We need a two-phase stepper motor for a customer who rents indexing tables and feed-screw drives to machine shops. Their units run long shifts, get knocked about in transport and come back with torn cables. We'd build about 1,500 a year. It has to make 200 full steps a turn, hold 30 N m at 6 A a phase, and still give at least 10 N m at 600 rpm for rapid moves. There must be no mechanical play when the table reverses. The driver is theirs: a chopper running from a 310 V link. Belts and couplings put up to 720 N sideways on the shaft, 30 mm out from the mounting face, and 260 N pushing it in.

The machines are fixed: a 130 mm square seat with a 100 mm recess, four M10 screws on a 109.6 mm square, put in from the motor's side, and a coupling for a 19 mm shaft that ends 40 mm out from the mounting face, with a 6 mm key. Their cables end in a five-pole MIL-C-5015 size 16S plug with protective earth. Behind the seat there's 260 mm of length, and nothing may stand more than 120 mm from the shaft's axis before the plug goes on. Keep it under 16 kg so one person can swap it. The shops are dusty and reach 40 °C, but there's no coolant spray. It may hold at full current all day or run a whole shift at 300 rpm, and the winding must stay within a class B rise of 80 K. A broken connector has to be replaceable without rewinding anything.

We're a press and machine shop. We have no winding machine, and our ordinary turned fits are H7 and h8.

# The design

**Thirty newton metres without a gear**

The torque and the ban on play settle the layout first. A smaller motor with a reducer would fit in 260 mm, but its teeth need backlash, and the table would feel that at each reversal. So the motor drives directly, and its rotor has to be as large as the 130 mm seat allows.

For 200 steps a turn with two phases I need 50 magnetic periods. A rotor with plain magnet poles would need 100 of them, each 2.35 mm wide on a 75 mm rotor, which is impractical to make. A toothed rotor without magnets is simple, but gets all its field from the coils. I choose the hybrid: ring magnets between toothed steel packs of 50 teeth. The tooth pitch is 7.2 degrees, and a quarter of it is the 1.8 degree step. Eight stator poles stand 45 degrees apart, which is 6.25 pitches, so each is a quarter pitch on from the last.

At 30 N m the force at the rotor's 37.4 mm radius is 800 N. I give it a core 141 mm long. One magnet would have to feed all the teeth of that length through its own ring face. Four magnets, each between two 15 mm packs, give four times the face area. With three 3 mm aluminium spacers between the sets, the rotor adds up to 8 × 15 + 4 × 3 + 3 × 3 = 141 mm.

Each pole gets 28 turns of 1.4 mm copper wire. Four coils in series make 0.44 ohm, so both phases at 6 A lose 2 × 36 × 0.44 = 31.7 W cold. I estimate 0.089 Wb a phase; √2 × 50 × 0.089 × 6 = 38 N m, and saturation brings that to about 32. At 600 rpm the phase's 22 mH has a reactance of 69 ohm, so the link can push 310 / 69 = 4.5 A of torque-making current: 50 × 0.089 × 4.5 = 20 N m, before iron loss.

The teeth see 500 Hz at that speed (10 turns a second × 50), so solid rotor packs would heat up. Stator and rotor are both stamped from 0.5 mm electrical steel in progressive dies that interlock the sheets. At 423,000 stator and 360,000 rotor sheets a year, the dies are justified.

**An air gap of an eighth of a millimetre**

The gap is 0.125 mm a side, and everything that centres the rotor has to fit inside it. Spigots take up to 0.025, bearing pockets 0.015 and run-out 0.02: 0.06 mm together. The magnets then pull the rotor further over, by an estimated 18 kN for each millimetre. With 720 N on the shaft and the bearings' own clearance, the offset reaches about 0.10 mm, which leaves 0.025.

Our usual H7 and h8 at 122 mm would allow 0.05 at the spigot instead of 0.025, and the reserve would be gone. So the spigots are h6 in H6 registers. The core's bore and both registers are ground in one chucking, after the wound core is in its tube. The rotor's teeth are ground between the shaft's centres after bonding.

The shaft is 35 mm thick under the packs. At 28 mm, the size of its necks, it would have only (28/35)⁴ = 41% of the bending stiffness. It is stainless steel 303, which is practically non-magnetic; a carbon steel shaft through the ring magnets would short-circuit them.

At the output, I count only a 15.5 mm circle beneath the keyway. Torque gives 16 × 30,000 / (π × 15.5³) = 41 MPa of shear, and 720 N on a 16 mm lever gives 32 MPa in bending at the keyway's inner end. That is about 78 MPa combined, against a yield near 240. The bending also reverses every turn: at the circlip's groove, 720 N on 34 mm gives 36 MPa before the notch is counted.

Two sealed 6204 bearings stand 205 mm apart. The front one carries 720 × 246 / 205 = 864 N from the load, and up to 0.9 kN as its half of the magnets' pull. A steel cap, the shoulders of flange and shaft, and a circlip fix this bearing both ways. The rear one slides, pushed forward by a wave spring, because shaft and tube expand differently.

A 125 N spring would be enough to keep the rear bearing quiet, but the 260 N thrust would overcome it, and the front bearing's own clearance would show each time the thrust comes and goes. The rear bearing carries up to 0.9 + 0.14 = 1.04 kN, so friction in its greased pocket can hold back another 0.15 × 1,040 = 156 N. The spring has to beat 260 + 156 = 416 N, and I choose 500 N, from a strip 0.9 mm thick. It is stiff: 0.1 mm of height changes its force by 56 N. So the shim in front of it is chosen for each motor, to set the spring 2 mm high within 0.05 mm. A spring 10% weak then still gives 450 − 28 = 422 N.

That costs bearing life. With a strong spring, friction and warming, up to 0.75 kN can press along the shaft, and the front bearing's equivalent load is 0.56 × 1.76 + 1.5 × 0.75 = 2.1 kN. With a rating near 13 kN, (13 / 2.1)³ gives some 240 million turns, or about 6,600 hours at 600 rpm under full load. The weak spring would allow about 10,000.

**A round body between square corners**

A full square body with bare laminations would give more steel, but it would cover the mounting screws and leave the core open to dust. A 128 mm tube leaves 77.5 − 64 − 8 = 5.5 mm beside each M10 socket head.

The core is shrunk into the tube with 0.08 mm of interference. In aluminium, 80 K of warming would open the fit by 122 × 11 × 10⁻⁶ × 80 = 0.11 mm, and the core would come loose. So the tube is mild steel, turned and ground. Its wall is 3 mm round the core and 4 mm at the rear, where it takes the connector's threads.

Flange and cover are gravity die castings in A356, with drafted wells between ribs and screw bosses. Pocket, spigot and tube seat are turned in one chucking. Four M5 screws, 210 mm long, run from the cover through the core into the flange. At 4 kN each, friction at the tube's ends holds 16,000 × 0.15 × 0.062 = 150 N m. Standard screws don't come in that length, so we head and roll them.

**Winding by needle, and a connector that gets torn off**

With no winding machine, a hand-guided needle lays the wire. The slot mouths are 4 mm for its 3.2 mm needle, and five layers leave a 6.8 mm lane between neighbouring coils. Polyester liners insulate the slots. A glass-filled nylon moulding, used at both ends, guides the end turns and carries a ring-shaped board at the rear. The board joins the sixteen coil tails, so there are no loose splices.

Four 0.75 mm² leads run from a latching plug on this board to the bought receptacle. It sits on an extruded aluminium base over a rubber gasket. The earth lead ends on its own screw, on a bare seat of the tube.

**Building it and opening it again**

The core is insulated, wound, wedged, soldered to its board, tested and varnished in the open. The hot tube then drops over it, and the bores are ground. Base and receptacle follow, and the plug is latched through the open rear. Packs, magnets and spacers are bonded to the shaft, ground, balanced and magnetised. Rotor and flange go in together in a jig, then the cover and tie screws.

To change a connector, the motor goes on the bench with flange and tube clamped together, because the tie screws hold both ends. The tie screws and cover come off, the plug is unlatched, and a new receptacle goes in with its leads. The magnets then pull the free end of the rotor onto the bore, so it needs centring when the cover goes back.

**Against the request**

- 200 steps: met by geometry. No mechanical play: met in rotation, with no gear and a tight key. Along the shaft, not shown: the spring gives 422 N against 416 N of thrust and friction, and the friction is an estimate. It has to be measured before release, with the thrust coming and going; if it is higher, the spring must be stronger and the bearings' life reworked.
- 30 N m holding at 6 A: about 32 estimated, but magnets 60 K warmer lose some 7%, which leaves no margin. The hot torque has to be worked out, the core lengthened if it falls short, and the result tested. This is a holding figure; I expect about 30 N m when running up to 280 rpm.
- 10 N m at 600 rpm: about 20 before iron loss, to be tested.
- 720 N and 260 N: met for the shaft's yield, 78 MPa against 240. Its fatigue at the circlip's groove is still to be calculated before release. The bearings last about 6,600 hours at full load and speed; the customer must say whether that is enough. The remaining 0.025 mm of air gap is an estimate, to be tested at the fits' limits.
- Seat, recess, screws, coupling and cable plug: met, with a 130 mm flange, 100 h7 pilot, holes on 109.6 mm, a 19 mm shaft 40 mm out with a 6 mm key, and a five-pin 16S receptacle. Which pin is earth in their cables must be asked.
- Length behind the seat: 230 mm, met. Reach from the axis: 86 + 3.2 + 14.5 = 103.7 mm, met.
- Mass: about 14 kg estimated, under 16; to be weighed.
- Winding rise: about 40 K holding and just under 80 K at 300 rpm, estimated. The second has little margin: its iron loss needs a proper sum first, with thinner sheets if it goes over, and it must be tested at 40 °C. There is no thermal switch, nor a free pin for one; how the driver guards the winding is a question for the customer.
- Dust: sealed bearings, close spigots and a gasket; to be tested.
- Our own fits: H7 and h8 don't suffice. Spigots and bearing pockets need grade 6, so a trial batch must prove our turning, or they must be ground. The shaft's bearing journals need grade 5 and must be ground.
- Knocks in transport: open. The connector stands 40 mm proud of the tube; we need a drop height from the customer to check its screws.
- Protective earth: met by the separate lead. Connector change without rewinding: met.
- 1,500 a year: the dies suit it, but that also means needle winding 12,000 coils by hand, which has still to be timed.

Above its pull-out torque the motor loses steps without any signal, so the axis must be sized with a reserve.

design.py (build123d, millimetres) builds the pieces and their assembly, and ends with product, the parts list, where each made piece names the folder of its shop programs. Its other words: bodies: what moves as one, the first standing still; joins: how the copies of a body hold; joints: a tree, each at 0 in the pose drawn; flexible: thin and springy; cables: drawn only; order: each copy with the way it comes from, and how far; show: about six seconds of the product at work; stands: false if it is held, hung or bolted down; mounted: what a wall, door or bench holds; in_place: wound, tied or threaded where it sits; carries: the load of its use; yearly: how many are made in a year; spec: the ratings, loads, sizes and flows of such a product; drives: what moves each axis; tolerances: datums, sizes and fits that matter, by piece. Part 1 of 2:

FILE: design.py
"""Two-phase hybrid stepper motor, 130 mm frame: 1.8 degrees a step, 30 N m holding at 6 A."""
import math

from build123d import *


# Round pieces are built along z, which is the shaft's way; their x points to the connector.
# Stations (_at) are measured from the mounting face, and are negative toward the rear.

# Outside
frame = 130
corner_cut = 5
plate_t = 14
collar_len = 5
body_d = 128
body_len = 230
cover_len = 19
tube_len = body_len - cover_len - plate_t - collar_len
tube_at = -plate_t - collar_len
cover_at = tube_at - tube_len
pilot_d, pilot_h = 100, 4  # pilot 100 h7
mount_pitch, mount_hole = 109.6, 10.3  # 130 frame: four M10 holes on a 155 bolt circle
edge_break = 0.3
lead_in = 0.5
rim_chamfer = 1
collar_blend = 0.4

# Stator core
sheet_t, sheets = 0.5, 282
core_len = sheets * sheet_t
core_at = -39
core_d, bore_d = 122, 75  # the bore is ground through the housed, varnished core
shrink_fit = 0.08  # 0.016 to 0.15 within the bands of core and tube
poles, pole_teeth, rotor_teeth = 8, 6, 50
pole_angle = 360 / poles
tooth_angle = 360 / rotor_teeth
gap_w, gap_depth = 2.7, 1.9  # between two teeth, on stator and rotor
stem_w = 12
mouth_w = 4
shoe_back, yoke_in = 41, 54  # from the axis, along a slot
stem_start, slot_floor = 41.8, 51.5  # from the axis, along a pole
slot_fillet = 0.8
tie_r, tie_d, tie_hole, tie_len = 56, 5, 5.5, 210
tie_shank, tie_rolled, tie_head_d, tie_head_h, tie_key, tie_key_depth = 4.5, 20, 8.5, 5, 4, 2.8
tie_angle = 45
peg_d, peg_len, peg_play = 4, 3, 0.15
peg_angles = (0, 90, 180)  # three, so that insulators and board go on one way only
lock_d, lock_h, lock_fit = 2.5, 0.3, 0.02  # interlocks: the die presses each sheet's pegs into the pits of the last, and delivers solid packs
stator_lock_r, rotor_lock_r, rotor_locks = 58, 31, 4

# Three pins in a row in the tube's underside clock flange, core and cover
clock_d, clock_len, clock_angle = 2, 6, -90
clock_tip = body_d / 2 - 0.1 - clock_len  # from the axis
clock_w, clock_depth = clock_d + 0.1, 3  # the notches; their depth in the spigots
clock_back = 2.5  # from the tube's ends
clock_at = [core_at - 3, tube_at - clock_back, cover_at + clock_back]

# Insulation and winding
liner_t, liner_lip = 0.5, 3
web_t = 2.5  # the liners run through it, which gives the creepage distance
insulator_d = 118
insulator_h = 13.5
fence_t = 1.6
fence_draft = 1
saddle_h = 2
notch_w = 2.6
liner_len = core_len + 2 * web_t
wedge_w, wedge_t = 13, 1.2
copper_d, wire_d, wire_pitch = 1.4, 1.48, 1.5  # bare, over the enamel, and as laid
rows, turns = 6, 28  # five layers: they leave a lane of 6.8 in each slot for the 3.2 winding needle
first_row = slot_floor - liner_t - wire_d / 2 - (rows - 1) * wire_pitch
lead_r, lead_lift, lead_bend = 55, 1, 1.5

# Terminal board and its plug (Micro-Fit, 3 mm pitch)
board_d, board_bore, board_t = 116, 76, 1.6
board_at = core_at - core_len - insulator_h
lead_h = insulator_h + board_t + 1.5  # the coils' tails, cropped after soldering
tail_hole = 1.8
post_r, post_d, post_peg, post_hole = 55.8, 3.2, 1.8, 2
header_r, header_angle, header_pitch = 46.3, 59, 3
header_w, header_h, header_back, header_mouth = 9.7, 7.4, 1, 8.9
header_pin, header_hole, header_peg_at, header_peg_hole = 0.64, 1, 4.3, 3
plug_w, plug_h, plug_nose, plug_grip = 6.8, 5.8, 7, 7
latch_w, latch_t, latch_barb = 3.4, 0.8, 0.5

# Rotor
# The gap's faces are ground after assembly, each true to what centres it. At their limits, spigots (0.025), pockets (0.015)
# and run-out (0.02) put the rotor 0.06 off centre; the magnets' pull (18 kN/mm) and 720 N on the shaft make that 0.09.
air_gap = 0.125
rotor_d = bore_d - 2 * air_gap
rotor_sets, pack_sheets = 4, 30
pole_len = pack_sheets * sheet_t
seat_d = 35  # thick, to stand the magnets' side pull
bond_gap = 0.04  # the packs slide on and are bonded, so no fit strains the sheets when the shaft warms
magnet_d, magnet_bore, magnet_t = 70, seat_d + 0.2, 3
spacer_d = 57  # inside the interlocks' pegs
stop_d, stop_len = 44, 8
collar_d, collar_t, collar_fit = 48, 10, 0.03
groove_w, groove_depth = 6, 2.5  # along the seat, for the sheets' tongues
tongue_w, tongue_h, tongue_corner = groove_w - 0.04, 2, 0.5

# Shaft; its end takes a DIN 6885 key 6 x 6, round toward the tip and square behind
shaft_d, shaft_out = 19, 40
key_w, key_len, key_depth, key_back = 6, 20, 3.5, 3
keyway_w, keyway_len = key_w - 0.02, key_len + key_w / 2  # P9
key_angle = 135
centre_d = 4
relief_w, relief_depth = 2, 0.3  # at each ground shoulder
neck_d = 28  # the bearings' shoulders; the tongues pass over it

# Bearings 6204-2RS, on k5 journals and in H6 pockets; a cap and a circlip fix the front one, and the rear one floats
bearing_bore, bearing_d, bearing_w = 20, 47, 14
inner_ring_d, shield_bore, shield_d = 28.6, 29.2, 41
ball_circle, ball_d = 34.5, 7.94
journal_d = bearing_bore + 0.01
pocket_d = bearing_d + 0.015
front_bearing_at = -4
spigot_len, spigot_play = 4, 0.02  # fine-turned h6 in ground H6 registers: they centre the rotor
cover_dish_d, cover_dish = 100, 2  # room for the plug
rear_bearing_at = cover_at + cover_dish
shim_bore, shim_d, shim_t = 37, 46.8, 0.5
wave_bore, wave_d, wave_t, wave_h, waves = 39, 46.5, 0.9, 2, 4  # 500 N: more than the thrust (260) and the rear bearing's friction (156)
clip_bore, clip_d, clip_t, clip_lug_d = 19, 24.2, 1.2, 28  # DIN 471 20 x 1.2
clip_groove_w, clip_land = 1.3, 1.7
shaft_hole = 32  # passes the press's sleeve and the circlip
ring_relief_d, ring_relief = 41, 1.5
cap_at = front_bearing_at - bearing_w
cap_d, cap_t, cap_nip = 68, 5, 0.2  # the outer ring stands cap_nip proud of its pocket, so the cap always grips it
cap_r, cap_screw_d, cap_screw_len, cap_hole, cap_thread = 29, 4, 12, 4.5, 9
cap_pilot_d, cap_pilot, cap_boss_d = cap_d + 0.4, 2, 11

# Castings and tube, inside
front_bore, rear_bore = 122.5, 120  # the registers
hub_d, well_d = 60, 110
rib_w, boss_d = 5, 14
well_corner, well_fillet, cast_draft = 3, 2, 3
floor_t = 5
hub_at = cap_at + cap_nip
dish_d, dish_at = 92, hub_at - cap_pilot
tie_thread = 12
tie_seat_d, tie_seat_depth = 11, 6
tie_washer_t = 0.6

# Fits that are held closer than their processes usually run, as (under, over) the size drawn
core_band = (-0.04, 0.07)  # always tight in the tube
spigot_band = (-0.005, spigot_play)  # h6 of the register
pocket_band, pocket_position = (-0.015, 0.001), 0.02  # 47 H6, true to the spigot
journal_band = (-0.008, 0.001)  # 20 k5

# Connector; the receptacle is MIL-C-5015 size 16S, with a 1"-20 UNEF coupling thread
connector_at = -197
base_w, base_corner, base_top = 32, 3, 86
base_bore, base_stretch = 23, 2.5  # the bore is drawn out toward the front, for the earth screw
ear_w, ear_pitch = 11, 34
ear_screw_d, ear_screw_len = 4, 12
ear_hole, ear_seat_d, ear_seat, washer_t = 4.5, 7.5, 69, 0.5
gasket_w, gasket_len, gasket_t, gasket_squeeze = 28, 30, 1.5, 0.3  # keeps dust out
gasket_bed_w, gasket_bed_r = base_w + 2, body_d / 2 + gasket_t - gasket_squeeze
lead_hole, lead_hole_at = 13, connector_at - 2.5  # the plug passes through it
grommet_bore, grommet_d, grommet_barb, grommet_lip = 7, 16, 14.2, 1.5
earth_at, earth_d, earth_len, earth_seat_d, earth_seat = connector_at + 9.75, 4, 6, 9, body_d / 2 - 0.3
lug_d, lug_t, lug_barrel, lug_tang, lug_rise, lug_angle = 7.6, 0.8, 3.2, 7, 30, 50
socket_w, socket_t, socket_pitch, socket_hole = 32.5, 3.2, 24.6, 3.2
barrel_d, barrel_len, barrel_bore, barrel_pitch = 25.4, 14.5, 20.6, 1.27
back_d, back_len, cup_d, cup_len = 22.2, 7, 2.8, 4
pin_d, pin_r, pins = 1.6, 4.4, 5
socket_screw_d, socket_screw_len, socket_thread, socket_sink = 3, 8, 6, 6.72

UP = (Align.CENTER, Align.CENTER, Align.MIN)
DOWN = (Align.CENTER, Align.CENTER, Align.MAX)


def polar(r, angle):
    return r * math.cos(math.radians(angle)), r * math.sin(math.radians(angle))


def turned(points):
    """The half section of a round piece, from (radius, z) corners."""
    with BuildSketch(Plane.XZ) as section:
        Polygon(*points, align=None)
    return section.sketch


# ---------------------------------------------------------------- housing

def flange_outline(grow=0):
    with BuildSketch() as outline:
        Rectangle(frame + 2 * grow, frame + 2 * grow)
        chamfer(outline.vertices(), corner_cut)
    return outline.sketch


def wells(depth, cap_bosses=False):
    """Four cored wells between hub, rim, ribs and screw bosses, sunk from z = 0."""
    with BuildPart() as cores:
        with BuildSketch() as plan:
            Circle(well_d / 2)
            Circle(hub_d / 2, mode=Mode.SUBTRACT)
            with PolarLocations(tie_r, 4, tie_angle):
                Circle(boss_d / 2, mode=Mode.SUBTRACT)
                Rectangle(tie_r, rib_w, align=(Align.MAX, Align.CENTER), mode=Mode.SUBTRACT)
            if cap_bosses:
                with PolarLocations(cap_r, 4, tie_angle):
                    Circle(cap_boss_d / 2, mode=Mode.SUBTRACT)
            fillet(plan.vertices(), well_corner)
        extrude(amount=-depth, taper=cast_draft)
        fillet(cores.edges().group_by(Axis.Z)[0], well_fillet)
    return cores.part


def clock_notch(width=clock_w):
    """The notch that takes a clocking pin, open to the rim."""
    with BuildSketch() as notch:
        with Locations(Rot(0, 0, clock_angle) * Pos(clock_tip + clock_len / 2, 0)):
            SlotCenterToCenter(clock_len, width)
    return notch.sketch


flange_inner = tube_at - spigot_len
flange_spigot = front_bore - spigot_play
dish_rim = dish_d + 2 * (dish_at - flange_inner)
cap_places = [polar(cap_r, tie_angle + 90 * k) for k in range(4)]


def flange_wells():
    return Pos(0, 0, flange_inner) * Rot(180, 0, 0) * wells(-flange_inner - floor_t, cap_bosses=True)


def make_front_flange():
    """z = 0 is the mounting face."""
    with BuildPart() as flange:
        extrude(flange_outline(), amount=-plate_t)
        chamfer(flange.edges().filter_by(Axis.Z, reverse=True), lead_in)
        revolve(turned([
            (0, pilot_h), (pilot_d / 2 - lead_in, pilot_h), (pilot_d / 2, pilot_h - lead_in), (pilot_d / 2, -plate_t),
            (body_d / 2, -plate_t), (body_d / 2, tube_at + edge_break), (body_d / 2 - edge_break, tube_at),
            (flange_spigot / 2, tube_at), (flange_spigot / 2, flange_inner + lead_in), (flange_spigot / 2 - lead_in, flange_inner),
            (dish_rim / 2, flange_inner), (dish_d / 2, dish_at), (0, dish_at)]), Axis.Z)
        fillet(flange.edges().filter_by(GeomType.CIRCLE).filter_by_position(Axis.Z, -plate_t - 0.1, -plate_t + 0.1), collar_blend)
        # the cap's pilot, and the bearing pocket; its shoulder touches the outer ring only
        revolve(turned([
            (0, dish_at), (cap_pilot_d / 2 + lead_in, dish_at), (cap_pilot_d / 2, dish_at + lead_in), (cap_pilot_d / 2, hub_at),
            (pocket_d / 2 + lead_in, hub_at), (pocket_d / 2, hub_at + lead_in), (pocket_d / 2, front_bearing_at),
            (ring_relief_d / 2, front_bearing_at), (ring_relief_d / 2, front_bearing_at + ring_relief),
            (shaft_hole / 2, front_bearing_at + ring_relief), (shaft_hole / 2, pilot_h), (0, pilot_h)]), Axis.Z, mode=Mode.SUBTRACT)
        add(flange_wells(), mode=Mode.SUBTRACT)
        with GridLocations(mount_pitch, mount_pitch, 2, 2):
            Hole(mount_hole / 2)
        with Locations((0, 0, hub_at)), Locations(*cap_places):
            Cylinder(cap_screw_d / 2, cap_thread, align=UP, mode=Mode.SUBTRACT)
            Cylinder(1.65, cap_thread + 2, align=UP, mode=Mode.SUBTRACT)
        extrude(Pos(0, 0, flange_inner) * clock_notch(), amount=clock_depth, mode=Mode.SUBTRACT)
        with Locations((0, 0, flange_inner)), PolarLocations(tie_r, 4, tie_angle):
            Cylinder(tie_d / 2, tie_thread, align=UP, mode=Mode.SUBTRACT)
            Cylinder(2.1, tie_thread + 2, align=UP, mode=Mode.SUBTRACT)
            Cone(tie_d / 2 + lead_in, tie_d / 2, lead_in, align=UP, mode=Mode.SUBTRACT)
    return flange.part


def make_bearing_cap():
    """It touches the outer ring only, and holds it when a knock pushes the shaft in harder than the wave spring pushes it out. Its rim lies in the flange's pilot."""
    with BuildPart() as cap:
        Cylinder(cap_d / 2, cap_t, align=UP)
        Hole(ring_relief_d / 2)
        with Locations(*cap_places):
            Hole(cap_hole / 2)
    return cap.part


tube_shoulder = core_at - core_len - tube_at
tube_port = connector_at - tube_at
register_len = spigot_len + 1


def make_housing_tube():
    """z = 0 is its front end. The core goes in from there, down to the shoulder."""
    with BuildPart() as tube:
        revolve(turned([
            (front_bore / 2 + lead_in, 0), (body_d / 2 - edge_break, 0), (body_d / 2, -edge_break),
            (body_d / 2, edge_break - tube_len), (body_d / 2 - edge_break, -tube_len),
            (rear_bore / 2 + lead_in, -tube_len), (rear_bore / 2, lead_in - tube_len),
            (rear_bore / 2, tube_shoulder), (core_d / 2, tube_shoulder), (core_d / 2, -register_len - 2 * lead_in),
            (front_bore / 2, -register_len), (front_bore / 2, -lead_in)]), Axis.Z)
        with BuildSketch(Plane.YZ):
            with Locations((0, lead_hole_at - tube_at)):
                Circle(lead_hole / 2)
            with Locations((0, earth_at - tube_at)):
                Circle(earth_d / 2)
            with Locations((0, tube_port)), GridLocations(ear_pitch, 0, 2, 1):
                Circle(ear_screw_d / 2)
        extrude(amount=body_d, mode=Mode.SUBTRACT)
        with BuildSketch(Plane.YZ.offset(earth_seat)):  # a bare, flat seat for the earth terminal
            with Locations((0, earth_at - tube_at)):
                Circle(earth_seat_d / 2)
        extrude(amount=body_d, mode=Mode.SUBTRACT)
        with BuildSketch(Plane.YZ.rotated((0, 0, clock_angle))):
            with Locations(*[(0, z - tube_at) for z in clock_at]):
                Circle(clock_d / 2)
        extrude(amount=body_d, mode=Mode.SUBTRACT)
    return tube.part


cover_spigot = rear_bore - spigot_play
cover_pocket = cover_dish - bearing_w - shim_t - wave_h
cover_dish_rim = cover_dish_d + 2 * (spigot_len - cover_dish)


def cover_wells():
    return Pos(0, 0, spigot_len) * wells(spigot_len + cover_len - floor_t)


def make_rear_cover():
    """z = 0 is the face that meets the tube."""
    with BuildPart() as cover:
        revolve(turned([
            (0, -cover_len), (body_d / 2 - rim_chamfer, -cover_len), (body_d / 2, rim_chamfer - cover_len),
            (body_d / 2, -edge_break), (body_d / 2 - edge_break, 0), (cover_spigot / 2, 0),
            (cover_spigot / 2, spigot_len - lead_in), (cover_spigot / 2 - lead_in, spigot_len),
            (cover_dish_rim / 2, spigot_len), (cover_dish_d / 2, cover_dish),
            (pocket_d / 2 + lead_in, cover_dish), (pocket_d / 2, cover_dish - lead_in),
            (pocket_d / 2, cover_pocket), (0, cover_pocket)]), Axis.Z)
        add(cover_wells(), mode=Mode.SUBTRACT)
        with Locations((0, 0, -cover_len)), PolarLocations(tie_r, 4, tie_angle):
            Cylinder(tie_hole / 2, cover_len + spigot_len, align=UP, mode=Mode.SUBTRACT)
            Cylinder(tie_seat_d / 2, tie_seat_depth, align=UP, mode=Mode.SUBTRACT)
        extrude(Pos(0, 0, spigot_len) * clock_notch(), amount=-clock_depth, mode=Mode.SUBTRACT)
    return cover.part


def make_tie_screw():
    """Longer than standard screws come; the thread is rolled up from the shank. z = 0 is under the head."""
    with BuildPart() as screw:
        Cylinder(tie_shank / 2, tie_len, align=DOWN)
        with Locations((0, 0, -tie_len)):
            Cylinder(tie_d / 2, tie_rolled, align=UP)
        chamfer(screw.edges().sort_by(Axis.Z)[0], lead_in)
        Cylinder(tie_head_d / 2, tie_head_h, align=UP)
        chamfer(screw.edges().sort_by(Axis.Z)[-1], lead_in)
        with BuildSketch(Plane.XY.offset(tie_head_h)):
            RegularPolygon(tie_key / 2, 6, major_radius=False)
        extrude(amount=-tie_key_depth, mode=Mode.SUBTRACT)
    return screw.part


# ---------------------------------------------------------------- stator

def slot_corners():
    """One side of a winding slot that lies along x: behind the shoe, at the stem's root, and at the yoke."""
    cos, sin = polar(1, pole_angle / 2)
    return [(shoe_back, (shoe_back * sin - stem_w / 2) / cos),
            (slot_floor * cos + stem_w / 2 * sin, slot_floor * sin - stem_w / 2 * cos),
            (yoke_in, (slot_floor - yoke_in * cos) / sin)]


def both_sides(points):
    return [*points, *[(x, -y) for x, y in reversed(points)]]


def winding_slots():
    with BuildSketch() as slot:
        Polygon(*both_sides(slot_corners())[::-1], align=None)
        fillet(slot.vertices(), slot_fillet)
        Rectangle(shoe_back + 1, mouth_w, align=(Align.MIN, Align.CENTER))
    with BuildSketch() as slots:
        with PolarLocations(0, poles, pole_angle / 2):
            add(slot.sketch)
    return slots.sketch


stator_gap_angles = [p * pole_angle + (k - (pole_teeth - 2) / 2) * tooth_angle for p in range(poles) for k in range(pole_teeth - 1)]


stator_locks = [polar(stator_lock_r, (k + 0.5) * pole_angle) for k in range(poles)]


def make_stator_lamination():
    with BuildPart() as lamination:
        with BuildSketch():
            Circle((core_d + shrink_fit) / 2)
            Circle(bore_d / 2, mode=Mode.SUBTRACT)
            add(winding_slots(), mode=Mode.SUBTRACT)
            with Locations(*[Rot(0, 0, a) * Pos(bore_d / 2 + gap_depth - gap_w / 2, 0) for a in stator_gap_angles]):
                SlotCenterPoint((-gap_w / 2, 0), (0, 0), gap_w, mode=Mode.SUBTRACT)
            with PolarLocations(tie_r, 4, tie_angle):
                Circle(tie_hole / 2, mode=Mode.SUBTRACT)
            with Locations(*[polar(tie_r, a) for a in peg_angles]):  # pilots of the die, and the insulators' pegs
                Circle(peg_d / 2, mode=Mode.SUBTRACT)
            add(clock_notch(), mode=Mode.SUBTRACT)
        extrude(amount=sheet_t)
        with Locations(*stator_locks):
            Cylinder(lock_d / 2, sheet_t + lock_h, align=UP)
            Cylinder((lock_d - lock_fit) / 2, lock_h, align=UP, mode=Mode.SUBTRACT)
    return lamination.part


def make_slot_liner():
    """An open polyester channel that springs against the slot's walls; the origin is on the motor's axis."""
    with BuildPart() as liner:
        with BuildSketch():
            Polygon(*both_sides(slot_corners())[::-1], align=None)
            fillet(vertices(), slot_fillet)
            offset(amount=-liner_t, mode=Mode.SUBTRACT)
            Rectangle(shoe_back + 1, 2 * liner_lip, align=(Align.MIN, Align.CENTER), mode=Mode.SUBTRACT)
        extrude(amount=liner_len / 2, both=True)
    return liner.part


def make_slot_wedge():
    with BuildPart() as wedge:
        Box(wedge_t, wedge_w, liner_len)
    return wedge.part


lead_y = stem_w / 2 + liner_t + wire_d / 2
post_places = [polar(post_r, a) for a in peg_angles]


def sixteen_sides(at_pole, at_slot):
    """A ring of flats, at these distances from the axis across the poles and across the slots."""
    with BuildSketch() as flats:
        RegularPolygon(at_pole, poles, major_radius=False, rotation=pole_angle / 2)
        RegularPolygon(at_slot, poles, major_radius=False, mode=Mode.INTERSECT)
    return flats.sketch


def make_end_insulator():
    """z = 0 lies on the core. Fences keep the end turns off the rotor and the tie screws; the rear one's carry the board."""
    window = sixteen_sides(stem_start - fence_t, shoe_back - fence_t)
    with BuildSketch(Plane.YZ.offset(stem_start - fence_t / 2)) as saddle:
        with Locations((0, web_t)):
            Rectangle(stem_w, saddle_h, align=(Align.CENTER, Align.MIN))
        fillet(saddle.vertices().group_by(Axis.Y)[-1], saddle_h - 0.1)
    with BuildPart() as insulator:
        with BuildSketch():
            Circle(insulator_d / 2)
            add([window, winding_slots()], mode=Mode.SUBTRACT)
            with PolarLocations(tie_r + tie_hole / 2, 4, tie_angle):
                SlotCenterToCenter(tie_hole, tie_hole + 0.2, mode=Mode.SUBTRACT)
            with Locations(*stator_locks):
                Circle(lock_d / 2 + lead_in, mode=Mode.SUBTRACT)
            add(clock_notch(clock_w + 1), mode=Mode.SUBTRACT)
        extrude(amount=web_t)
        # a round-edged saddle on each stem
        bridge = extrude(saddle.sketch, amount=slot_floor - stem_start + fence_t, mode=Mode.PRIVATE)
        with PolarLocations(0, poles):
            add(bridge)
        # a fence on each shoe, and an outer one with a notch for each coil's start
        with BuildSketch(Plane.XY.offset(web_t)):
            add(sixteen_sides(slot_floor + fence_t, yoke_in + fence_t))
            add(sixteen_sides(slot_floor, yoke_in), mode=Mode.SUBTRACT)
            add(sixteen_sides(stem_start, shoe_back))
            add(window, mode=Mode.SUBTRACT)
            with Locations(*[Rot(0, 0, p * pole_angle) * Pos(slot_floor, -lead_y) for p in range(poles)]):
                Rectangle(4 * fence_t, notch_w, mode=Mode.SUBTRACT)
            with PolarLocations(shoe_back, poles, pole_angle / 2):
                Rectangle(4 * fence_t, mouth_w, mode=Mode.SUBTRACT)
        extrude(amount=insulator_h - web_t, taper=fence_draft)
        with BuildSketch():  # the saddles are cored from below
            with PolarLocations((stem_start + slot_floor) / 2, poles):
                RectangleRounded(slot_floor - stem_start - 2, stem_w - 4, 1)
        extrude(amount=web_t, taper=10, mode=Mode.SUBTRACT)
        with Locations(*[polar(tie_r, a) for a in peg_angles]):
            Cone(peg_d / 2 - peg_play, (peg_d - peg_play) / 2, peg_len, align=DOWN)
        with Locations(*[(*place, web_t) for place in post_places]):
            Cone(post_d / 2, post_d / 2 - 0.2, insulator_h - web_t, align=UP)
            with Locations((0, 0, insulator_h - web_t)):
                Cone(post_peg / 2, post_peg / 2 - 0.1, board_t, align=UP)
    return insulator.part


def coil_runs():
    """(x, layer) of each run through a slot. The stem lies along x, and the first layer starts at the yoke."""
    runs = []
    for k in range(2 * turns):
        layer, n = divmod(max(k - 1, 0), 2 * rows - 1)
        row = (n + 1) // 2
        runs.append((first_row + (row if layer % 2 else rows - 1 - row) * wire_pitch, layer))
    return runs


coil_start = (lead_r, lead_y, -core_len / 2 - lead_h)
coil_finish = (coil_runs()[-1][0], -lead_y - coil_runs()[-1][1] * wire_pitch, coil_start[2])
lead_run = lead_h - web_t


def coil_corners():
    """For each right angle of the wire: the straight before it, the twist, its radius, and the step to the next row."""
    runs = coil_runs()
    radius = lambda layer: saddle_h + wire_d / 2 + layer * wire_pitch
    corners = [(lead_run - lead_lift - lead_bend, 0, lead_bend, 0), (lead_r - runs[0][0] - 2 * lead_bend, 180, lead_bend, 0)]
    for k, ((x, layer), (next_x, next_layer)) in enumerate(zip(runs, runs[1:])):
        run = liner_len + (next_layer - layer) * wire_pitch + (0 if k else lead_lift - lead_bend)
        corners += [(run, 0 if k else -90, radius(layer), 0), (2 * (lead_y - radius(0)), 0, radius(next_layer), next_x - x)]
    return corners


def make_coil():
    """Every turn is drawn: the wire's section is extruded along each straight, revolved round each corner,
    and lofted round those that step to the next row. Start and finish leave at the rear."""
    # It is wire off the spool: a needle lays it on the insulated pole, through the slots' mouths, along this path.
    wire = Edge.make_circle(wire_d / 2, Plane(coil_start))
    at, way, toward = Vector(coil_start), Vector(0, 0, 1), Vector(-1, 0, 0)
    skin = [Face(Wire(wire))]
    for straight, twist, radius, step in coil_corners():
        skin.append(Face.extrude(wire, way * straight))
        wire, at = wire.translate(way * straight), at + way * straight
        toward = toward.rotate(Axis((0, 0, 0), way), twist)
        pin = Axis(at + toward * radius, way.cross(toward))
        sections = [wire.rotate(pin, 15 * k).translate((step * k / 6, 0, 0)) for k in range(7)]
        skin += Shell.make_loft([Wire(s) for s in sections]).faces() if step else [Face.revolve(wire, 90, pin)]
        wire, at = sections[-1], at + (way + toward) * radius + Vector(step, 0, 0)
        way, toward = toward, -way
    tail = Vector(coil_finish) - at
    with BuildPart() as coil:
        add(Solid(Shell([*skin, Face.extrude(wire, tail), Face(Wire(wire.translate(tail)))])))
    return coil.part


# The board's side with the header looks to the rear, so its y is the motor's -y.
HEADER = Rot(0, 0, -header_angle) * Pos(header_r, 0, board_t) * Rot(0, 0, 90)
header_pins = [(-row * header_pitch, side * header_pitch / 2) for row in (0, 1) for side in (1, -1)]


def make_terminal_board():
    """A ring that takes the sixteen tails, and joins the coils of each phase in series."""
    with BuildPart() as board:
        with BuildSketch():
            Circle(board_d / 2)
            Circle(board_bore / 2, mode=Mode.SUBTRACT)
            with PolarLocations(tie_r + tie_hole / 2, 4, tie_angle):
                SlotCenterToCenter(tie_hole, tie_hole + 0.2, mode=Mode.SUBTRACT)
            add(clock_notch(clock_w + 1).rotate(Axis.Z, 180), mode=Mode.SUBTRACT)
            with Locations(*[(x, -y) for x, y in post_places]):
                Circle(post_hole / 2, mode=Mode.SUBTRACT)
            with PolarLocations(0, poles), Locations(*[(x, -y) for x, y, _ in (coil_start, coil_finish)]):
                Circle(tail_hole / 2, mode=Mode.SUBTRACT)
            with Locations(Pos(0, 0, -board_t) * HEADER):
                with Locations(*header_pins):
                    Circle(header_hole / 2, mode=Mode.SUBTRACT)
                with Locations((header_peg_at, 0)):
                    Circle(header_peg_hole / 2, mode=Mode.SUBTRACT)
        extrude(amount=board_t)
    return board.part


# ---------------------------------------------------------------- rotor

shaft_end = rear_bearing_at - bearing_w
keyway_at = shaft_out - key_back - keyway_len / 2
core_mid = core_at - core_len / 2


seat_end = core_at - core_len - collar_t
clip_land_at = front_bearing_at + clip_groove_w + clip_land


def shaft_profile():
    """(radius, z) from the tip to the rear end."""
    tip, journal, seat = shaft_d / 2, journal_d / 2, seat_d / 2
    front, stop, groove = cap_at, core_at + stop_len, front_bearing_at + clip_groove_w
    return [
        (tip - lead_in, shaft_out), (tip, shaft_out - lead_in), (tip, clip_land_at + 2 * lead_in), (journal, clip_land_at),
        (journal, groove), (clip_bore / 2, groove), (clip_bore / 2, front_bearing_at), (journal, front_bearing_at),
        (journal, front + relief_w), (journal - relief_depth, front + relief_w), (journal - relief_depth, front),
        (neck_d / 2, front), (neck_d / 2, stop), (stop_d / 2 - lead_in, stop), (stop_d / 2, stop - lead_in), (stop_d / 2, core_at),
        (seat - relief_depth, core_at), (seat - relief_depth, core_at - relief_w), (seat, core_at - relief_w),
        (seat, seat_end), (seat - lead_in, seat_end - 2 * lead_in), (neck_d / 2, seat_end - 2 * lead_in), (neck_d / 2, rear_bearing_at),
        (journal - relief_depth, rear_bearing_at), (journal - relief_depth, rear_bearing_at - relief_w), (journal, rear_bearing_at - relief_w),
        (journal, shaft_end + lead_in), (journal - lead_in, shaft_end)]


groove_len, groove_at = core_at - seat_end + groove_w + 2, (core_at + seat_end) / 2 - 1


def make_shaft():
    """z = 0 is the mounting face; the keyway and the tongues' groove, which is open to the rear, look along x."""
    centre_depth = centre_d / 2 / math.tan(math.radians(30))
    with BuildPart() as shaft:
        revolve(turned([(0, shaft_out - centre_depth), (centre_d / 2, shaft_out), *shaft_profile(),
                        (centre_d / 2, shaft_end), (0, shaft_end + centre_depth)]), Axis.Z)
        with BuildSketch(Plane.YZ.offset(shaft_d / 2 - key_depth)):
            with Locations((0, keyway_at)):
                SlotOverall(keyway_len, keyway_w, rotation=90)
        extrude(amount=key_w, mode=Mode.SUBTRACT)
        with BuildSketch(Plane.YZ.offset(seat_d / 2 - groove_depth)):
            with Locations((0, groove_at)):
                SlotOverall(groove_len, groove_w, rotation=90)
        extrude(amount=stop_d / 2, mode=Mode.SUBTRACT)
    return shaft.part


rotor_bore = seat_d + bond_gap
rotor_lock_places = [polar(rotor_lock_r, (k + 0.5) * 360 / rotor_locks) for k in range(rotor_locks)]
rotor_gap_r = rotor_d / 2 - gap_depth + gap_w / 2


def make_rotor_lamination():
    """Thirty make a pole pack. The tongue lies along x, a quarter pitch off a tooth: in a pack that is turned over, the teeth stand half a pitch on."""
    with BuildPart() as lamination:
        with BuildSketch():
            Circle(rotor_d / 2)
            with PolarLocations(rotor_gap_r, rotor_teeth, tooth_angle / 4):
                SlotCenterPoint((gap_w / 2, 0), (0, 0), gap_w, mode=Mode.SUBTRACT)
            Circle(rotor_bore / 2, mode=Mode.SUBTRACT)
            with Locations((seat_d / 2, 0)):
                RectangleRounded(2 * tongue_h, tongue_w, tongue_corner)
        extrude(amount=sheet_t)
        with Locations(*rotor_lock_places):
            Cylinder(lock_d / 2, sheet_t + lock_h, align=UP)
            Cylinder((lock_d - lock_fit) / 2, lock_h, align=UP, mode=Mode.SUBTRACT)
    return lamination.part


def ring(outside, inside, height):
    with BuildPart() as part:
        Cylinder(outside / 2, height, align=UP)
        Hole(inside / 2)
    return part.part


def make_rotor_spacer():
    return ring(spacer_d, magnet_bore, magnet_t)


def make_rotor_collar():
    with BuildPart() as collar:
        Cylinder(collar_d / 2, collar_t, align=UP)
        Hole((seat_d - collar_fit) / 2)
        chamfer(collar.edges().filter_by(GeomType.CIRCLE), lead_in)
    return collar.part


# ---------------------------------------------------------------- connector

def base_outline():
    with BuildSketch() as outline:
        RectangleRounded(base_w, base_w, base_corner)
        SlotCenterToCenter(ear_pitch, ear_w, rotation=90)
    return outline.sketch


def base_room():
    with BuildSketch() as room:
        with Locations((-base_stretch / 2, 0)):
            SlotCenterToCenter(base_stretch, base_bore)
    return room.sketch


def make_connector_base():
    """z points away from the motor's axis, which is x. Its two ribs are screwed hard onto the tube; the rest stands clear, on the gasket."""
    with BuildPart() as base:
        extrude(base_outline(), amount=base_top)
        Cylinder(body_d / 2, 2 * base_w, rotation=(0, 90, 0), mode=Mode.SUBTRACT)
        with BuildSketch(Plane.YZ):
            Circle(gasket_bed_r)
            Rectangle(gasket_bed_w, 2 * base_top, mode=Mode.INTERSECT)
        extrude(amount=base_w, both=True, mode=Mode.SUBTRACT)
        extrude(base_room(), amount=base_top, mode=Mode.SUBTRACT)
        with Locations((0, 0, base_top)):
            with GridLocations(0, ear_pitch, 1, 2):
                CounterBoreHole(ear_hole / 2, ear_seat_d / 2, base_top - ear_seat)
            with GridLocations(socket_pitch, socket_pitch, 2, 2):
                Hole(socket_screw_d / 2, socket_thread)
                Hole(1.25, socket_thread + 2)
    return base.part


def make_gasket():
    """Drawn at its full thickness, bent round the tube."""
    with BuildPart() as gasket:
        with Locations(((gasket_len - base_w) / 2, 0)):
            Box(gasket_len, gasket_w, base_top, align=UP)
        Cylinder(body_d / 2 + gasket_t, 2 * base_w, rotation=(0, 90, 0), mode=Mode.INTERSECT)
        Cylinder(body_d / 2, 2 * base_w, rotation=(0, 90, 0), mode=Mode.SUBTRACT)
        extrude(base_room(), amount=base_top, mode=Mode.SUBTRACT)
    return gasket.part


# ---------------------------------------------------------------- bought parts

def make_magnet():
    return ring(magnet_d, magnet_bore, magnet_t)


def make_output_key():
    with BuildPart() as key:
        with BuildSketch(Plane.YZ):
            SlotOverall(key_len, key_w, rotation=90)
            Rectangle(key_w, key_len / 2, align=(Align.CENTER, Align.MAX))
        extrude(amount=key_w)
        chamfer(key.faces().sort_by(Axis.X)[-1].edges() + key.faces().sort_by(Axis.X)[0].edges(), edge_break)
    return key.part


def make_circlip():
    with BuildPart() as clip:
        with BuildSketch():
            Circle(clip_d / 2)
            with Locations((clip_d / 2 - 0.7, 0)), GridLocations(0, 6, 1, 2):
                Circle((clip_lug_d - clip_d) / 2 + 0.3)
                Circle(1, mode=Mode.SUBTRACT)
            Circle(clip_bore / 2, mode=Mode.SUBTRACT)
            Rectangle(clip_lug_d, 2, align=(Align.MIN, Align.CENTER), mode=Mode.SUBTRACT)
        extrude(amount=clip_t)
    return clip.part


def make_clocking_pin():
    with BuildPart() as pin:
        Cylinder(clock_d / 2, clock_len, align=UP)
        chamfer(pin.edges().filter_by(GeomType.CIRCLE), 0.2)
    return pin.part


def make_inner_ring():
    with BuildPart() as inner:
        add(ring(inner_ring_d, bearing_bore, bearing_w))
        with Locations((0, 0, bearing_w / 2)):
            Torus(ball_circle / 2, ball_d / 2 + 0.03, mode=Mode.SUBTRACT)
    return inner.part


def make_outer_ring():
    """With its shields, and the track of its balls."""
    with BuildPart() as outer:
        Cylinder(bearing_d / 2, bearing_w, align=UP)
        chamfer(outer.edges().filter_by(GeomType.CIRCLE), edge_break)
        Hole(shield_bore / 2)
        with Locations((0, 0, 0), (0, 0, bearing_w)):
            Cylinder(shield_d / 2, 2 * edge_break, mode=Mode.SUBTRACT)
        with Locations((0, 0, bearing_w / 2)):
            Torus(ball_circle / 2, ball_d / 2)
    return outer.part


def make_wave_spring():
    """One split turn, at its fitted height; free, it stands 2.9 high."""
    swing = (wave_h - wave_t) / 2
    rim = lambda d: Spline(*[(*polar(d / 2, a), swing * (1 - math.cos(math.radians(waves * a)))) for a in range(3, 358, 3)])
    strip = Face.make_surface_from_curves(rim(wave_bore).edge(), rim(wave_d).edge())
    with BuildPart() as spring:
        add(Solid.extrude(strip, (0, 0, wave_t)))
    return spring.part


def make_screw(d, length, head_d, head_h, drive):
    """Head above z = 0; drive is the hexagon socket's width, or None for a cross recess in a pan head."""
    with BuildPart() as screw:
        Cylinder(d / 2, length, align=DOWN)
        chamfer(screw.edges().sort_by(Axis.Z)[0], 0.12 * d)
        Cylinder(head_d / 2, head_h, align=UP)
        fillet(screw.edges().sort_by(Axis.Z)[-1], head_h * (0.1 if drive else 0.5))
        with BuildSketch(Plane.XY.offset(head_h)):
            if drive:
                RegularPolygon(drive / 2, 6, major_radius=False)
            else:
                Rectangle(d, d / 4)
                Rectangle(d / 4, d)
        extrude(amount=-0.55 * head_h, mode=Mode.SUBTRACT)
    return screw.part


def make_socket_screw():
    """Countersunk; z = 0 is the top of its head."""
    with BuildPart() as screw:
        Cylinder(socket_screw_d / 2, socket_screw_len, align=DOWN)
        chamfer(screw.edges().sort_by(Axis.Z)[0], 0.12 * socket_screw_d)
        Cone(socket_screw_d / 2, socket_sink / 2, (socket_sink - socket_screw_d) / 2, align=DOWN)
        with BuildSketch():
            RegularPolygon(1, 6, major_radius=False)
        extrude(amount=-1.1, mode=Mode.SUBTRACT)
    return screw.part


def make_grommet():
    """Its lips follow the tube's wall. z points away from the motor's axis, which is x."""
    steps = [(grommet_d, body_d / 2), (lead_hole, rear_bore / 2), (grommet_barb, rear_bore / 2 - grommet_lip)]
    with BuildPart() as grommet:
        outer = body_d / 2 + grommet_lip
        for d, inner in steps:
            with BuildPart():
                Cylinder(d / 2, body_d, align=UP)
                Cylinder(outer, body_d, rotation=(0, 90, 0), mode=Mode.INTERSECT)
                Cylinder(inner, body_d, rotation=(0, 90, 0), mode=Mode.SUBTRACT)
            outer = inner
        Cylinder(grommet_bore / 2, body_d, align=UP, mode=Mode.SUBTRACT)
    return grommet.part


def make_receptacle_shell():
    """z = 0 is the underside of its flange."""
    top = socket_t + barrel_len
    with BuildPart() as shell:
        with BuildSketch():
            RectangleRounded(socket_w, socket_w, base_corner)
        extrude(amount=socket_t)
        Cylinder(barrel_d / 2, top, align=UP)
        chamfer(shell.edges().sort_by(Axis.Z)[-1], lead_in)
        Cylinder(back_d / 2, back_len, align=DOWN)
        for k in range(1, 9):
            z = top - k * barrel_pitch
            revolve(turned([(barrel_d / 2 - 0.7, z), (barrel_d / 2 + 0.1, z - 0.5), (barrel_d / 2 + 0.1, z + 0.5)]), Axis.Z, mode=Mode.SUBTRACT)
        Hole(barrel_bore / 2)
        add(make_receptacle_insert(), mode=Mode.SUBTRACT)
        with Locations((-barrel_bore / 2, 0, socket_t)):  # polarising key
            Box(2.4, 1.6, barrel_len - 1, align=UP)
        with Locations((0, 0, socket_t)), GridLocations(socket_pitch, socket_pitch, 2, 2):
            CounterSinkHole(socket_hole / 2, socket_sink / 2, counter_sink_angle=90)
    return shell.part


def make_receptacle_insert():
    with BuildPart() as insert:
        with Locations((0, 0, -back_len)):
            Cylinder(barrel_bore / 2, back_len + socket_t, align=UP)
        Cylinder(barrel_bore / 2 + 0.3, socket_t - 1, align=UP)  # retaining band
        with PolarLocations(pin_r, pins, 180):
            add(make_receptacle_pin(), mode=Mode.SUBTRACT)
    return insert.part


def make_receptacle_pin():
    with BuildPart() as pin:
        with Locations((0, 0, -back_len)):
            Cylinder(pin_d / 2, back_len + socket_t + 7, align=UP)
            fillet(pin.edges().sort_by(Axis.Z)[-1], 0.7)
            Cylinder(cup_d / 2, cup_len, align=DOWN)  # solder cup
        Cylinder(cup_d / 2, 1.5)  # retaining collar
    return pin.part


TANG = Pos(earth_d, 0, 0) * Rot(0, -lug_rise, 0)


def make_earth_terminal():
    """Its tang is bent up, over the grommet's lip."""
    with BuildPart() as lug:
        with BuildSketch():
            Circle(lug_d / 2)
            Rectangle(earth_d, lug_barrel - 1, align=(Align.MIN, Align.CENTER))
            Circle(earth_d / 2 + 0.15, mode=Mode.SUBTRACT)
        extrude(amount=lug_t)
        with Locations(TANG):
            Box(lug_tang / 2, lug_barrel - 1, lug_t, align=(Align.MIN, Align.CENTER, Align.MIN))
            with Locations((lug_tang, 0, lug_barrel / 2 + 0.1)):
                Cylinder(lug_barrel / 2, lug_tang - 2.5, rotation=(0, 90, 0), align=DOWN)
    return lug.part


catch_at = header_mouth - 3


def make_header():
    """z = 0 lies on the board, and the mouth looks along x."""
    with BuildPart() as header:
        with Locations((-header_back, 0, 0)):
            Box(header_back + header_mouth, header_w, header_h, align=(Align.MIN, Align.CENTER, Align.MIN))
        with Locations((header_mouth, 0, header_h / 2)):
            Box(plug_nose, plug_w + 0.2, plug_h + 0.2, align=(Align.MAX, Align.CENTER, Align.CENTER), mode=Mode.SUBTRACT)
        with BuildSketch(Plane.XZ):  # the latch's catch
            Polygon((catch_at, header_h), (header_mouth - 0.5, header_h), (catch_at, header_h + 1.2), align=None)
        extrude(amount=latch_w / 2, both=True)
        with Locations((header_peg_at, 0, 0)):
            Cylinder(header_peg_hole / 2 - 0.05, board_t + 0.8, align=DOWN)
        with Locations((0, 0, -board_t - 1.5)), Locations(*header_pins):
            Box(header_pin, header_pin, board_t + 1.5 + (header_h + header_pitch) / 2, align=UP)
        with Locations((0, 0, (header_h + header_pitch) / 2)), Locations(*header_pins[2:]):
            Box(header_pitch, header_pin, header_pin, align=(Align.MIN, Align.CENTER, Align.MAX))
    return header.part


def make_plug():
    """In the header's coordinates."""
    back, arm, hook = header_mouth + plug_grip, header_h + 1.3, catch_at - 0.1
    with BuildPart() as plug:
        with Locations((back, 0, header_h / 2)):
            Box(plug_nose + plug_grip - 0.2, plug_w, plug_h, align=(Align.MAX, Align.CENTER, Align.CENTER))
            Box(plug_grip, plug_w, header_h - 0.4, align=(Align.MAX, Align.CENTER, Align.CENTER))
        with BuildSketch(Plane.XZ):  # latch
            Polygon((back - 2, header_h - 1), (back, header_h - 1), (back, arm + latch_t), (hook - 2, arm + latch_t), (hook - 2, arm),
                    (hook - 0.6, arm - 0.1 - latch_barb), (hook, arm - 0.1 - latch_barb), (hook, arm), (back - 2, arm), align=None)
        extrude(amount=latch_w / 2, both=True)
    return plug.part

# ---------------------------------------------------------------- places

AXIS = Location(Plane((0, 0, frame / 2), x_dir=(0, 1, 0), z_dir=(1, 0, 0)))
ROTOR = AXIS * Rot(0, 0, key_angle)
PORT = AXIS * Pos(0, 0, connector_at) * Rot(0, 90, 0)
SOCKET = PORT * Pos(0, 0, base_top)
OVER = Rot(180, 0, 0)
BOARD = Pos(0, 0, board_at) * OVER
LUG = Pos(0, 0, earth_at) * Rot(0, 90, 0) * Pos(0, 0, earth_seat) * Rot(0, 0, lug_angle)
tie_places = [polar(tie_r, tie_angle + 90 * k) for k in range(4)]
ties = [Pos(x, y, tie_seat_depth - body_len) * OVER for x, y in tie_places]
pole_at = [core_at - pole_len / 2 - k * (pole_len + magnet_t) for k in range(2 * rotor_sets)]
disc_at = [z - pole_len / 2 - magnet_t for z in pole_at[:-1]]
# The packs' pegs point away from the magnets.
packs = [ROTOR * Pos(0, 0, z) * Rot(180 * (k % 2), 0, 0) * Pos(0, 0, -pole_len / 2) for k, z in enumerate(pole_at)]
ears = [PORT * Pos(0, side * ear_pitch / 2, ear_seat) for side in (1, -1)]
bearings_at = [cap_at, shaft_end]

if __name__ == "__main__":
    lamination, liner, wedge, coil = make_stator_lamination(), make_slot_liner(), make_slot_wedge(), make_coil()
    insulator, rotor_sheet, magnet, spacer = make_end_insulator(), make_rotor_lamination(), make_magnet(), make_rotor_spacer()
    inner_ring, outer_ring = make_inner_ring(), make_outer_ring()
    tie_screw, washer, ear_washer = make_tie_screw(), ring(9, 5.3, tie_washer_t), ring(7, 4.3, washer_t)
    ear_screw, socket_screw, pin = make_screw(ear_screw_d, ear_screw_len, 7, 4, 3), make_socket_screw(), make_receptacle_pin()
    clocking_pin, cap_screw = make_clocking_pin(), make_screw(cap_screw_d, cap_screw_len, 7, 4, 3)
    round_poles = [AXIS * Pos(0, 0, core_mid) * Rot(0, 0, k * pole_angle) for k in range(poles)]
    round_slots = [place * Rot(0, 0, pole_angle / 2) for place in round_poles]
    assembly = Compound(children=[
        AXIS * make_front_flange(),  # Front flange-1
        AXIS * Pos(0, 0, tube_at) * make_housing_tube(),  # Housing tube-1
        AXIS * Pos(0, 0, cover_at) * make_rear_cover(),  # Rear cover-1
        *[AXIS * Rot(0, 0, clock_angle) * Pos(clock_tip, 0, z) * Rot(0, 90, 0) * clocking_pin for z in clock_at],  # Clocking pin
        *[AXIS * Pos(0, 0, core_at - core_len + k * sheet_t) * lamination for k in range(sheets)],  # Stator lamination
        *[place * liner for place in round_slots],  # Slot liner
        AXIS * Pos(0, 0, core_at) * insulator,  # End insulator-1
        AXIS * Pos(0, 0, core_at - core_len) * Rot(0, 180, 0) * insulator,  # End insulator-2
        *[place * coil for place in round_poles],  # Coil
        *[place * Pos(shoe_back + liner_t + wedge_t / 2, 0) * wedge for place in round_slots],  # Slot wedge
        AXIS * BOARD * make_terminal_board(),  # Terminal board-1
        AXIS * BOARD * HEADER * make_header(),  # Header-1
        AXIS * BOARD * HEADER * make_plug(),  # Plug-1
        ROTOR * make_shaft(),  # Shaft-1
        *[pack * Pos(0, 0, k * sheet_t) * rotor_sheet for pack in packs for k in range(pack_sheets)],  # Rotor lamination
        *[ROTOR * Pos(0, 0, z) * magnet for z in disc_at[0::2]],  # Magnet
        *[ROTOR * Pos(0, 0, z) * spacer for z in disc_at[1::2]],  # Rotor spacer
        ROTOR * Pos(0, 0, seat_end) * make_rotor_collar(),  # Rotor collar-1
        ROTOR * Pos(shaft_d / 2 - key_depth, 0, shaft_out - key_back - key_len / 2) * make_output_key(),  # Output key-1
        *[AXIS * Pos(0, 0, z) * inner_ring for z in bearings_at],  # Bearing inner ring
        *[AXIS * Pos(0, 0, z) * outer_ring for z in bearings_at],  # Bearing outer ring
        ROTOR * Pos(0, 0, front_bearing_at) * make_circlip(),  # Circlip-1
        AXIS * Pos(0, 0, cap_at - cap_t) * make_bearing_cap(),  # Bearing cap-1
        *[AXIS * Pos(x, y, cap_at - cap_t) * OVER * cap_screw for x, y in cap_places],  # Cap screw
        AXIS * Pos(0, 0, shaft_end - shim_t) * ring(shim_d, shim_bore, shim_t),  # Shim-1
        AXIS * Pos(0, 0, cover_at + cover_pocket) * make_wave_spring(),  # Wave spring-1
        *[AXIS * place * washer for place in ties],  # Spring washer
        *[AXIS * place * Pos(0, 0, tie_washer_t) * tie_screw for place in ties],  # Tie screw
        AXIS * LUG * make_earth_terminal(),  # Earth terminal-1
        AXIS * LUG * Pos(0, 0, lug_t) * ear_washer,  # Earth lock washer-1
        AXIS * LUG * Pos(0, 0, lug_t + washer_t) * make_screw(earth_d, earth_len, 7.6, 2.2, 2.5),  # Earth screw-1
        PORT * Pos(connector_at - lead_hole_at, 0, 0) * make_grommet(),  # Grommet-1
        PORT * make_gasket(),  # Gasket-1
        PORT * make_connector_base(),  # Connector base-1
        *[place * ear_washer for place in ears],  # Base lock washer
        *[place * Pos(0, 0, washer_t) * ear_screw for place in ears],  # Base screw
        SOCKET * make_receptacle_shell(),  # Receptacle shell-1
        SOCKET * make_receptacle_insert(),  # Receptacle insert-1
        *[SOCKET * place * pin for place in PolarLocations(pin_r, pins, 180)],  # Receptacle pin
        *[SOCKET * Pos(0, 0, socket_t) * place * socket_screw for place in GridLocations(socket_pitch, socket_pitch, 2, 2)],  # Receptacle screw
    ])


def copies(name, count):
    return [f"{name}-{k + 1}" for k in range(count)]


# ---------------------------------------------------------------- wiring

cable_d = 1.5  # 0.75 mm2, PTFE; no bend is tighter than three diameters
OUT = Vector(1, 0, 0)


def cable(colour, stations):
    """Stations are points and ways in the motor's own coordinates."""
    world = lambda v, lift: [round(v.Z, 2), round(v.X, 2), round(v.Y + lift, 2)]
    return {"d": cable_d, "finish": colour, "through": [["frame", world(p, frame / 2), world(w.normalized(), 0)] for p, w in stations]}


def cup(pin):
    """The end of a pin's solder cup; pin 0 is the foremost."""
    back, side = polar(pin_r, 180 + pin * 360 / pins)
    return Vector(base_top - back_len - cup_len, side, connector_at - back), OUT


def lead(colour, outer, upper, pin):
    """From a cavity of the plug, round to the grommet and out to its pin; the four keep their places in the bundle."""
    aside, rise = outer * header_pitch / 2, upper * header_pitch / 2
    start = (BOARD * HEADER * Pos(header_mouth + plug_grip, -aside, header_h / 2 + rise)).position
    level = lead_hole_at - rise
    return cable(colour, [(start, Vector(*polar(1, header_angle - 90))), (Vector(46 + aside, 16, level), Vector(0, -1, 0)),
                          (Vector(46 + aside, 9, level), Vector(0, -1, 0)), (Vector(55, aside, level), OUT), (Vector(body_d / 2 - 1, aside, level), OUT), cup(pin)])


def in_base(back, side, level, heading):
    """A station in the connector base's room; heading is measured from the rearward way."""
    way = polar(1, heading)
    return Vector(level, side, connector_at - back), Vector(0, way[1], -way[0])


# The earth lead stays in the connector base, where its loop lets the receptacle be lifted aside.
lug_end = LUG * TANG * Pos(lug_tang, 0, lug_barrel / 2 + 0.1)
earth_loop = [(2.5, 9.3, 70, -15), (9.4, 0, 70, -90), (0.5, -9.5, 70, 180), (-pin_r, -4.8, 70.2, 90)]
wiring = [
    lead("black plastic", -1, -1, 1), lead("orange plastic", -1, 1, 2), lead("red plastic", 1, -1, 4), lead("blue plastic", 1, 1, 3),
    cable("green plastic", [(lug_end.position, lug_end.x_axis.direction), *[in_base(*station) for station in earth_loop], cup(0)]),
]

FRONT, REAR, SIDE, BELOW = [1, 0, 0], [-1, 0, 0], [0, 1, 0], [0, 0, -1]
key_way = [0, *polar(1, key_angle)]
laminations = copies("Stator lamination", sheets)
rotor_sheets = copies("Rotor lamination", 2 * rotor_sets * pack_sheets)
pack_names = [rotor_sheets[k:k + pack_sheets] for k in range(0, len(rotor_sheets), pack_sheets)]
over_relief = pack_names[0][-round(relief_w / sheet_t):]  # at the shaft's shoulder: interlocks and tongue hold these
discs = [name for k in range(rotor_sets) for name in (f"Magnet-{k + 1}", f"Rotor spacer-{k + 1}")][:-1]
receptacle = "flange receptacle MIL-C-5015 size 16S, countersunk, conductive black zinc-nickel, 5 pins, 13 A, 500 V"
connector = "latching connector Micro-Fit+ 3.0, 2 x 2 ways, keyed, 12.5 A, 600 V"
black = "#14181c paint"  # on the outside only: registers, butt faces, screw seats, and the pads under base and receptacle stay bare


def stacked(names, way):
    """The die stacks a pack, sheet on sheet."""
    return [{"put": names[:1]}, *[{"put": [name], "from": way, "travel": 2} for name in names[1:]]]


def end_shield(butt_at, spigot_d, spigot_at, pocket_at, *more):
    """Flange and cover seat on the tube's end, and their spigots centre the bearings."""
    spigot = [spigot_d / 2, 0, spigot_at]
    return {"datums": [[(body_d + spigot_d) / 4, 0, butt_at], spigot],
            "features": [{"at": spigot, "size": spigot_band}, {"at": [pocket_d / 2, 0, pocket_at], "size": pocket_band, "position": pocket_position}, *more]}


product = {
    "name": "Two-phase hybrid stepper motor, 130 mm frame",
    "yearly": 1500,
    "pieces": {
        "Front flange": {"folder": "front_flange", "material": "aluminium A356", "finish": black,
                         "threads": [{"male": False, "d": tie_d, "pitch": 0.8, "from": [x, y, flange_inner], "to": [x, y, flange_inner + tie_thread]} for x, y in tie_places]},
        "Bearing cap": {"folder": "bearing_cap", "material": "mild steel S235", "finish": "zinc steel"},
        "Housing tube": {"folder": "housing_tube", "material": "mild steel S235", "finish": black},
        "Rear cover": {"folder": "rear_cover", "material": "aluminium A356", "finish": black},
        "Stator lamination": {"folder": "stator_lamination", "material": "electrical steel M400-50A", "finish": "steel"},
        "Slot liner": {"folder": "slot_liner", "material": "PET", "finish": "#e8e4d4 plastic", "flexible": True},  # pinched to go in; the only insulation from coil to core in the slot
        "End insulator": {"folder": "end_insulator", "material": "PA6-GF30 V0", "finish": "#ece8dc plastic"},
        "Coil": {"bought": f"enamelled winding wire {copper_d} mm, grade 2, solderable, class 180, IEC 60317-51, 9.7 m off the spool",
                 "material": "copper", "finish": "copper", "flexible": True},  # soft, until it is varnished
        "Terminal board": {"folder": "terminal_board", "material": "FR4", "finish": "#1d6b3a plastic"},
        "Slot wedge": {"folder": "slot_wedge", "material": "phenolic laminate", "finish": "#8a5a2b plastic"},
        "Shaft": {"folder": "shaft", "material": "stainless steel 303", "finish": "stainless steel"},
        "Rotor lamination": {"folder": "rotor_lamination", "material": "electrical steel M400-50A", "finish": "steel"},
        "Rotor spacer": {"folder": "rotor_spacer", "material": "aluminium 5052-H32", "finish": "aluminium"},
        "Rotor collar": {"folder": "rotor_collar", "material": "stainless steel 303", "finish": "stainless steel"},
        "Tie screw": {"folder": "tie_screw", "material": "bolt steel 23MnB4", "finish": "blackened steel",
                      "threads": [{"male": True, "d": tie_d, "pitch": 0.8, "from": [0, 0, -tie_len], "to": [0, 0, tie_rolled - tie_len]}]},
        "Connector base": {"folder": "connector_base", "material": "aluminium 6063-T6", "finish": black},
        "Gasket": {"folder": "gasket", "material": "rubber NBR", "finish": "black rubber"},
        "Magnet": {"bought": f"ring magnet NdFeB N35SH {magnet_d} x {magnet_bore} x {magnet_t}, oriented axially", "finish": "nickel", "grams": 65},
        "Clocking pin": {"bought": f"ISO2338 {clock_d}x{clock_len}", "finish": "blackened steel"},
        "Circlip": {"bought": "circlip DIN 471 20x1.2", "material": "spring steel", "finish": "blackened steel", "flexible": True},
        "Header": {"bought": f"{connector}, right-angle header", "material": "PA6-GF30 V0", "finish": "black plastic", "grams": 1.1},
        "Plug": {"bought": f"{connector}, plug with crimped contacts", "material": "PA6", "finish": "black plastic", "grams": 1},
        "Output key": {"bought": "parallel key DIN 6885 AB 6x6x20", "material": "steel C45", "finish": "steel"},
        "Bearing inner ring": {"bought": "BEARING 6204"},
        "Bearing outer ring": {"bought": "BEARING 6204"},
        "Cap screw": {"bought": f"ISO4762 M{cap_screw_d}x{cap_screw_len}", "finish": "blackened steel"},
        "Shim": {"bought": "shim ring DIN 988 37x47x0.5", "material": "spring steel", "finish": "steel"},
        "Wave spring": {"bought": "wave spring washer for a 47 bore, 0.9 thick, free height 2.9, 500 N at 2", "material": "spring steel", "finish": "blackened steel", "flexible": True},
        "Spring washer": {"bought": "serrated spring washer S5, 5.3 x 9 x 0.6", "material": "spring steel", "finish": "zinc steel"},
        "Earth terminal": {"bought": "crimp ring terminal M4, angled, 0.75 mm2", "material": "copper", "finish": "tin"},
        "Earth lock washer": {"bought": "serrated spring washer S4, 4.3 x 7 x 0.5", "material": "spring steel", "finish": "zinc steel"},
        "Base lock washer": {"bought": "serrated spring washer S4, 4.3 x 7 x 0.5", "material": "spring steel", "finish": "zinc steel"},
        "Earth screw": {"bought": f"ISO7380 M{earth_d}x{earth_len}"},
        "Grommet": {"bought": f"grommet {grommet_bore} x {lead_hole} x 4", "material": "rubber NBR", "finish": "black rubber"},
        "Base screw": {"bought": f"ISO4762 M{ear_screw_d}x{ear_screw_len}", "finish": "zinc steel"},
        "Receptacle shell": {"bought": receptacle, "material": "aluminium", "finish": "blackened steel", "grams": 15},
        "Receptacle insert": {"bought": receptacle, "material": "bakelite", "finish": "#23406e plastic", "grams": 5},
        "Receptacle pin": {"bought": receptacle, "material": "brass", "finish": "gold", "grams": 0.5},
        "Receptacle screw": {"bought": f"ISO10642 M{socket_screw_d}x{socket_screw_len}", "finish": "blackened steel"},
    },
    "tolerances": {
        "Front flange": end_shield(tube_at, flange_spigot, tube_at - spigot_len / 2, cap_at + bearing_w / 2, {"at": [pilot_d / 2, 0, pilot_h / 2], "size": "h7"}),
        "Rear cover": end_shield(0, cover_spigot, spigot_len / 2, cover_dish - bearing_w / 2),
        "Shaft": {"features": [{"at": [journal_d / 2, 0, z + bearing_w / 2], "size": journal_band} for z in bearings_at]},
        "Stator lamination": {"features": [{"at": [(core_d + shrink_fit) / 2, 0, sheet_t / 2], "size": core_band}]},
    },
    "bodies": {
        "frame": ["Housing tube-1"],
        "rotor": ["Shaft-1", *rotor_sheets, *discs, "Rotor collar-1", "Output key-1", "Circlip-1", *copies("Bearing inner ring", 2)],
    },
    "joins": [
        *[[*pack[:2], "press"] for pack in (laminations, *pack_names)],
        *[[name, "Housing tube-1", "press"] for name in [*laminations, *copies("Clocking pin", 3)]],
        *[[f"{name}-{k + 1}", f"Slot liner-{k + 1}", "glue"] for name in ("Coil", "Slot wedge") for k in range(poles)],
        *[[name, "Terminal board-1", "solder"] for name in [*copies("Coil", poles), "Header-1"]],
        *[[name, "Shaft-1", "glue"] for name in [*rotor_sheets, *discs] if name not in over_relief],  # epoxy, good for 180 C
        *[[name, "Shaft-1", "press"] for name in ["Rotor collar-1", "Output key-1", *copies("Bearing inner ring", 2)]],
        ["Circlip-1", "Shaft-1", "snap"], ["Plug-1", "Header-1", "snap"], ["Grommet-1", "Housing tube-1", "snap"],
    ],
    "joints": [{"name": "shaft", "type": "hinge", "on": "frame", "moves": "rotor", "at": [0, 0, frame / 2], "axis": FRONT}],
    # At 6 A rms the winding (0.089 Wb, 22 mH) holds 32 N m. From 310 V it gives 30 N m up to 280 rpm, and about 20 at the top speed of 600 rpm,
    # where its back-EMF is 280 V. Copper loss is 31 W cold: the winding rises 40 K at rest, and under 80 K running at 300 rpm (class B).
    "drives": [{"joint": "shaft", "by": [laminations[sheets // 2], pack_names[3][pack_sheets // 2]], "rated": 30, "peak": 32, "speed": 3600}],
    # Supply: a two-phase chopper driver in the machine's cabinet, 6 A a phase from a 310 V link; it holds the fuse, and its stop circuit cuts both phases.
    # Phase A: black and orange leads, then plug, header and board to coils 1, 7, 5 and 3 in series, 0.44 ohm. Phase B: red and blue leads, coils 2, 8, 6 and 4.
    # Protective earth: green lead to a screw of its own on a bare seat of the tube, in which the core is shrunk. Flange, cover and base
    # are clamped to the tube on bare faces, by screws on serrated washers; the receptacle's conductive shell lies on the base's bare top.
    # Leads are 0.75 mm2, good for 12 A; pins 13 A, plug 12.5 A, tracks 7 A rms. There is no brake, encoder or fan.
    # The receptacle comes to the motor as a harness, with its leads, grommet, plug and earth terminal on it.
    "cables": wiring,
    "order": [
        *[{"group": f"pack {k + 1}", "steps": stacked(pack, REAR if k % 2 else FRONT)} for k, pack in enumerate(pack_names)],
        {"group": "flange", "steps": [
            {"put": ["Front flange-1"]},
            {"put": ["Bearing inner ring-1", "Bearing outer ring-1"], "from": REAR, "travel": 25},
            {"put": ["Bearing cap-1"], "from": REAR, "travel": 10},
            {"put": copies("Cap screw", 4), "from": REAR, "travel": 20}]},
        {"group": "rotor", "steps": [
            {"put": ["Shaft-1"]},
            *[{"put": [name], "from": REAR, "travel": 190} for k, disc in enumerate([*discs, "Rotor collar-1"]) for name in (f"@pack {k + 1}", disc)],
            # Once the epoxy has cured, the teeth are ground between the shaft's centres; then the rotor is balanced and magnetised.
            {"put": ["Bearing inner ring-2", "Bearing outer ring-2"], "from": REAR, "travel": 20},
            {"put": ["@flange"], "from": FRONT, "travel": 70},  # pressed by the inner ring, with a sleeve
            {"put": ["Circlip-1"], "from": FRONT, "travel": 48}]},
        {"group": "cover", "steps": [
            {"put": ["Rear cover-1"]},
            {"put": ["Wave spring-1"], "from": FRONT, "travel": 25},
            {"put": ["Shim-1"], "from": FRONT, "travel": 25}]},  # chosen by measuring, so that the spring stands 2 high; the pocket is greased
        {"group": "board", "steps": [{"put": ["Terminal board-1"]}, {"put": ["Header-1"], "from": REAR, "travel": 10}]},
        {"group": "tube", "steps": [{"put": ["Housing tube-1"]}, {"put": ["Clocking pin-1"], "from": BELOW, "travel": 10}]},
        *stacked(laminations, FRONT),
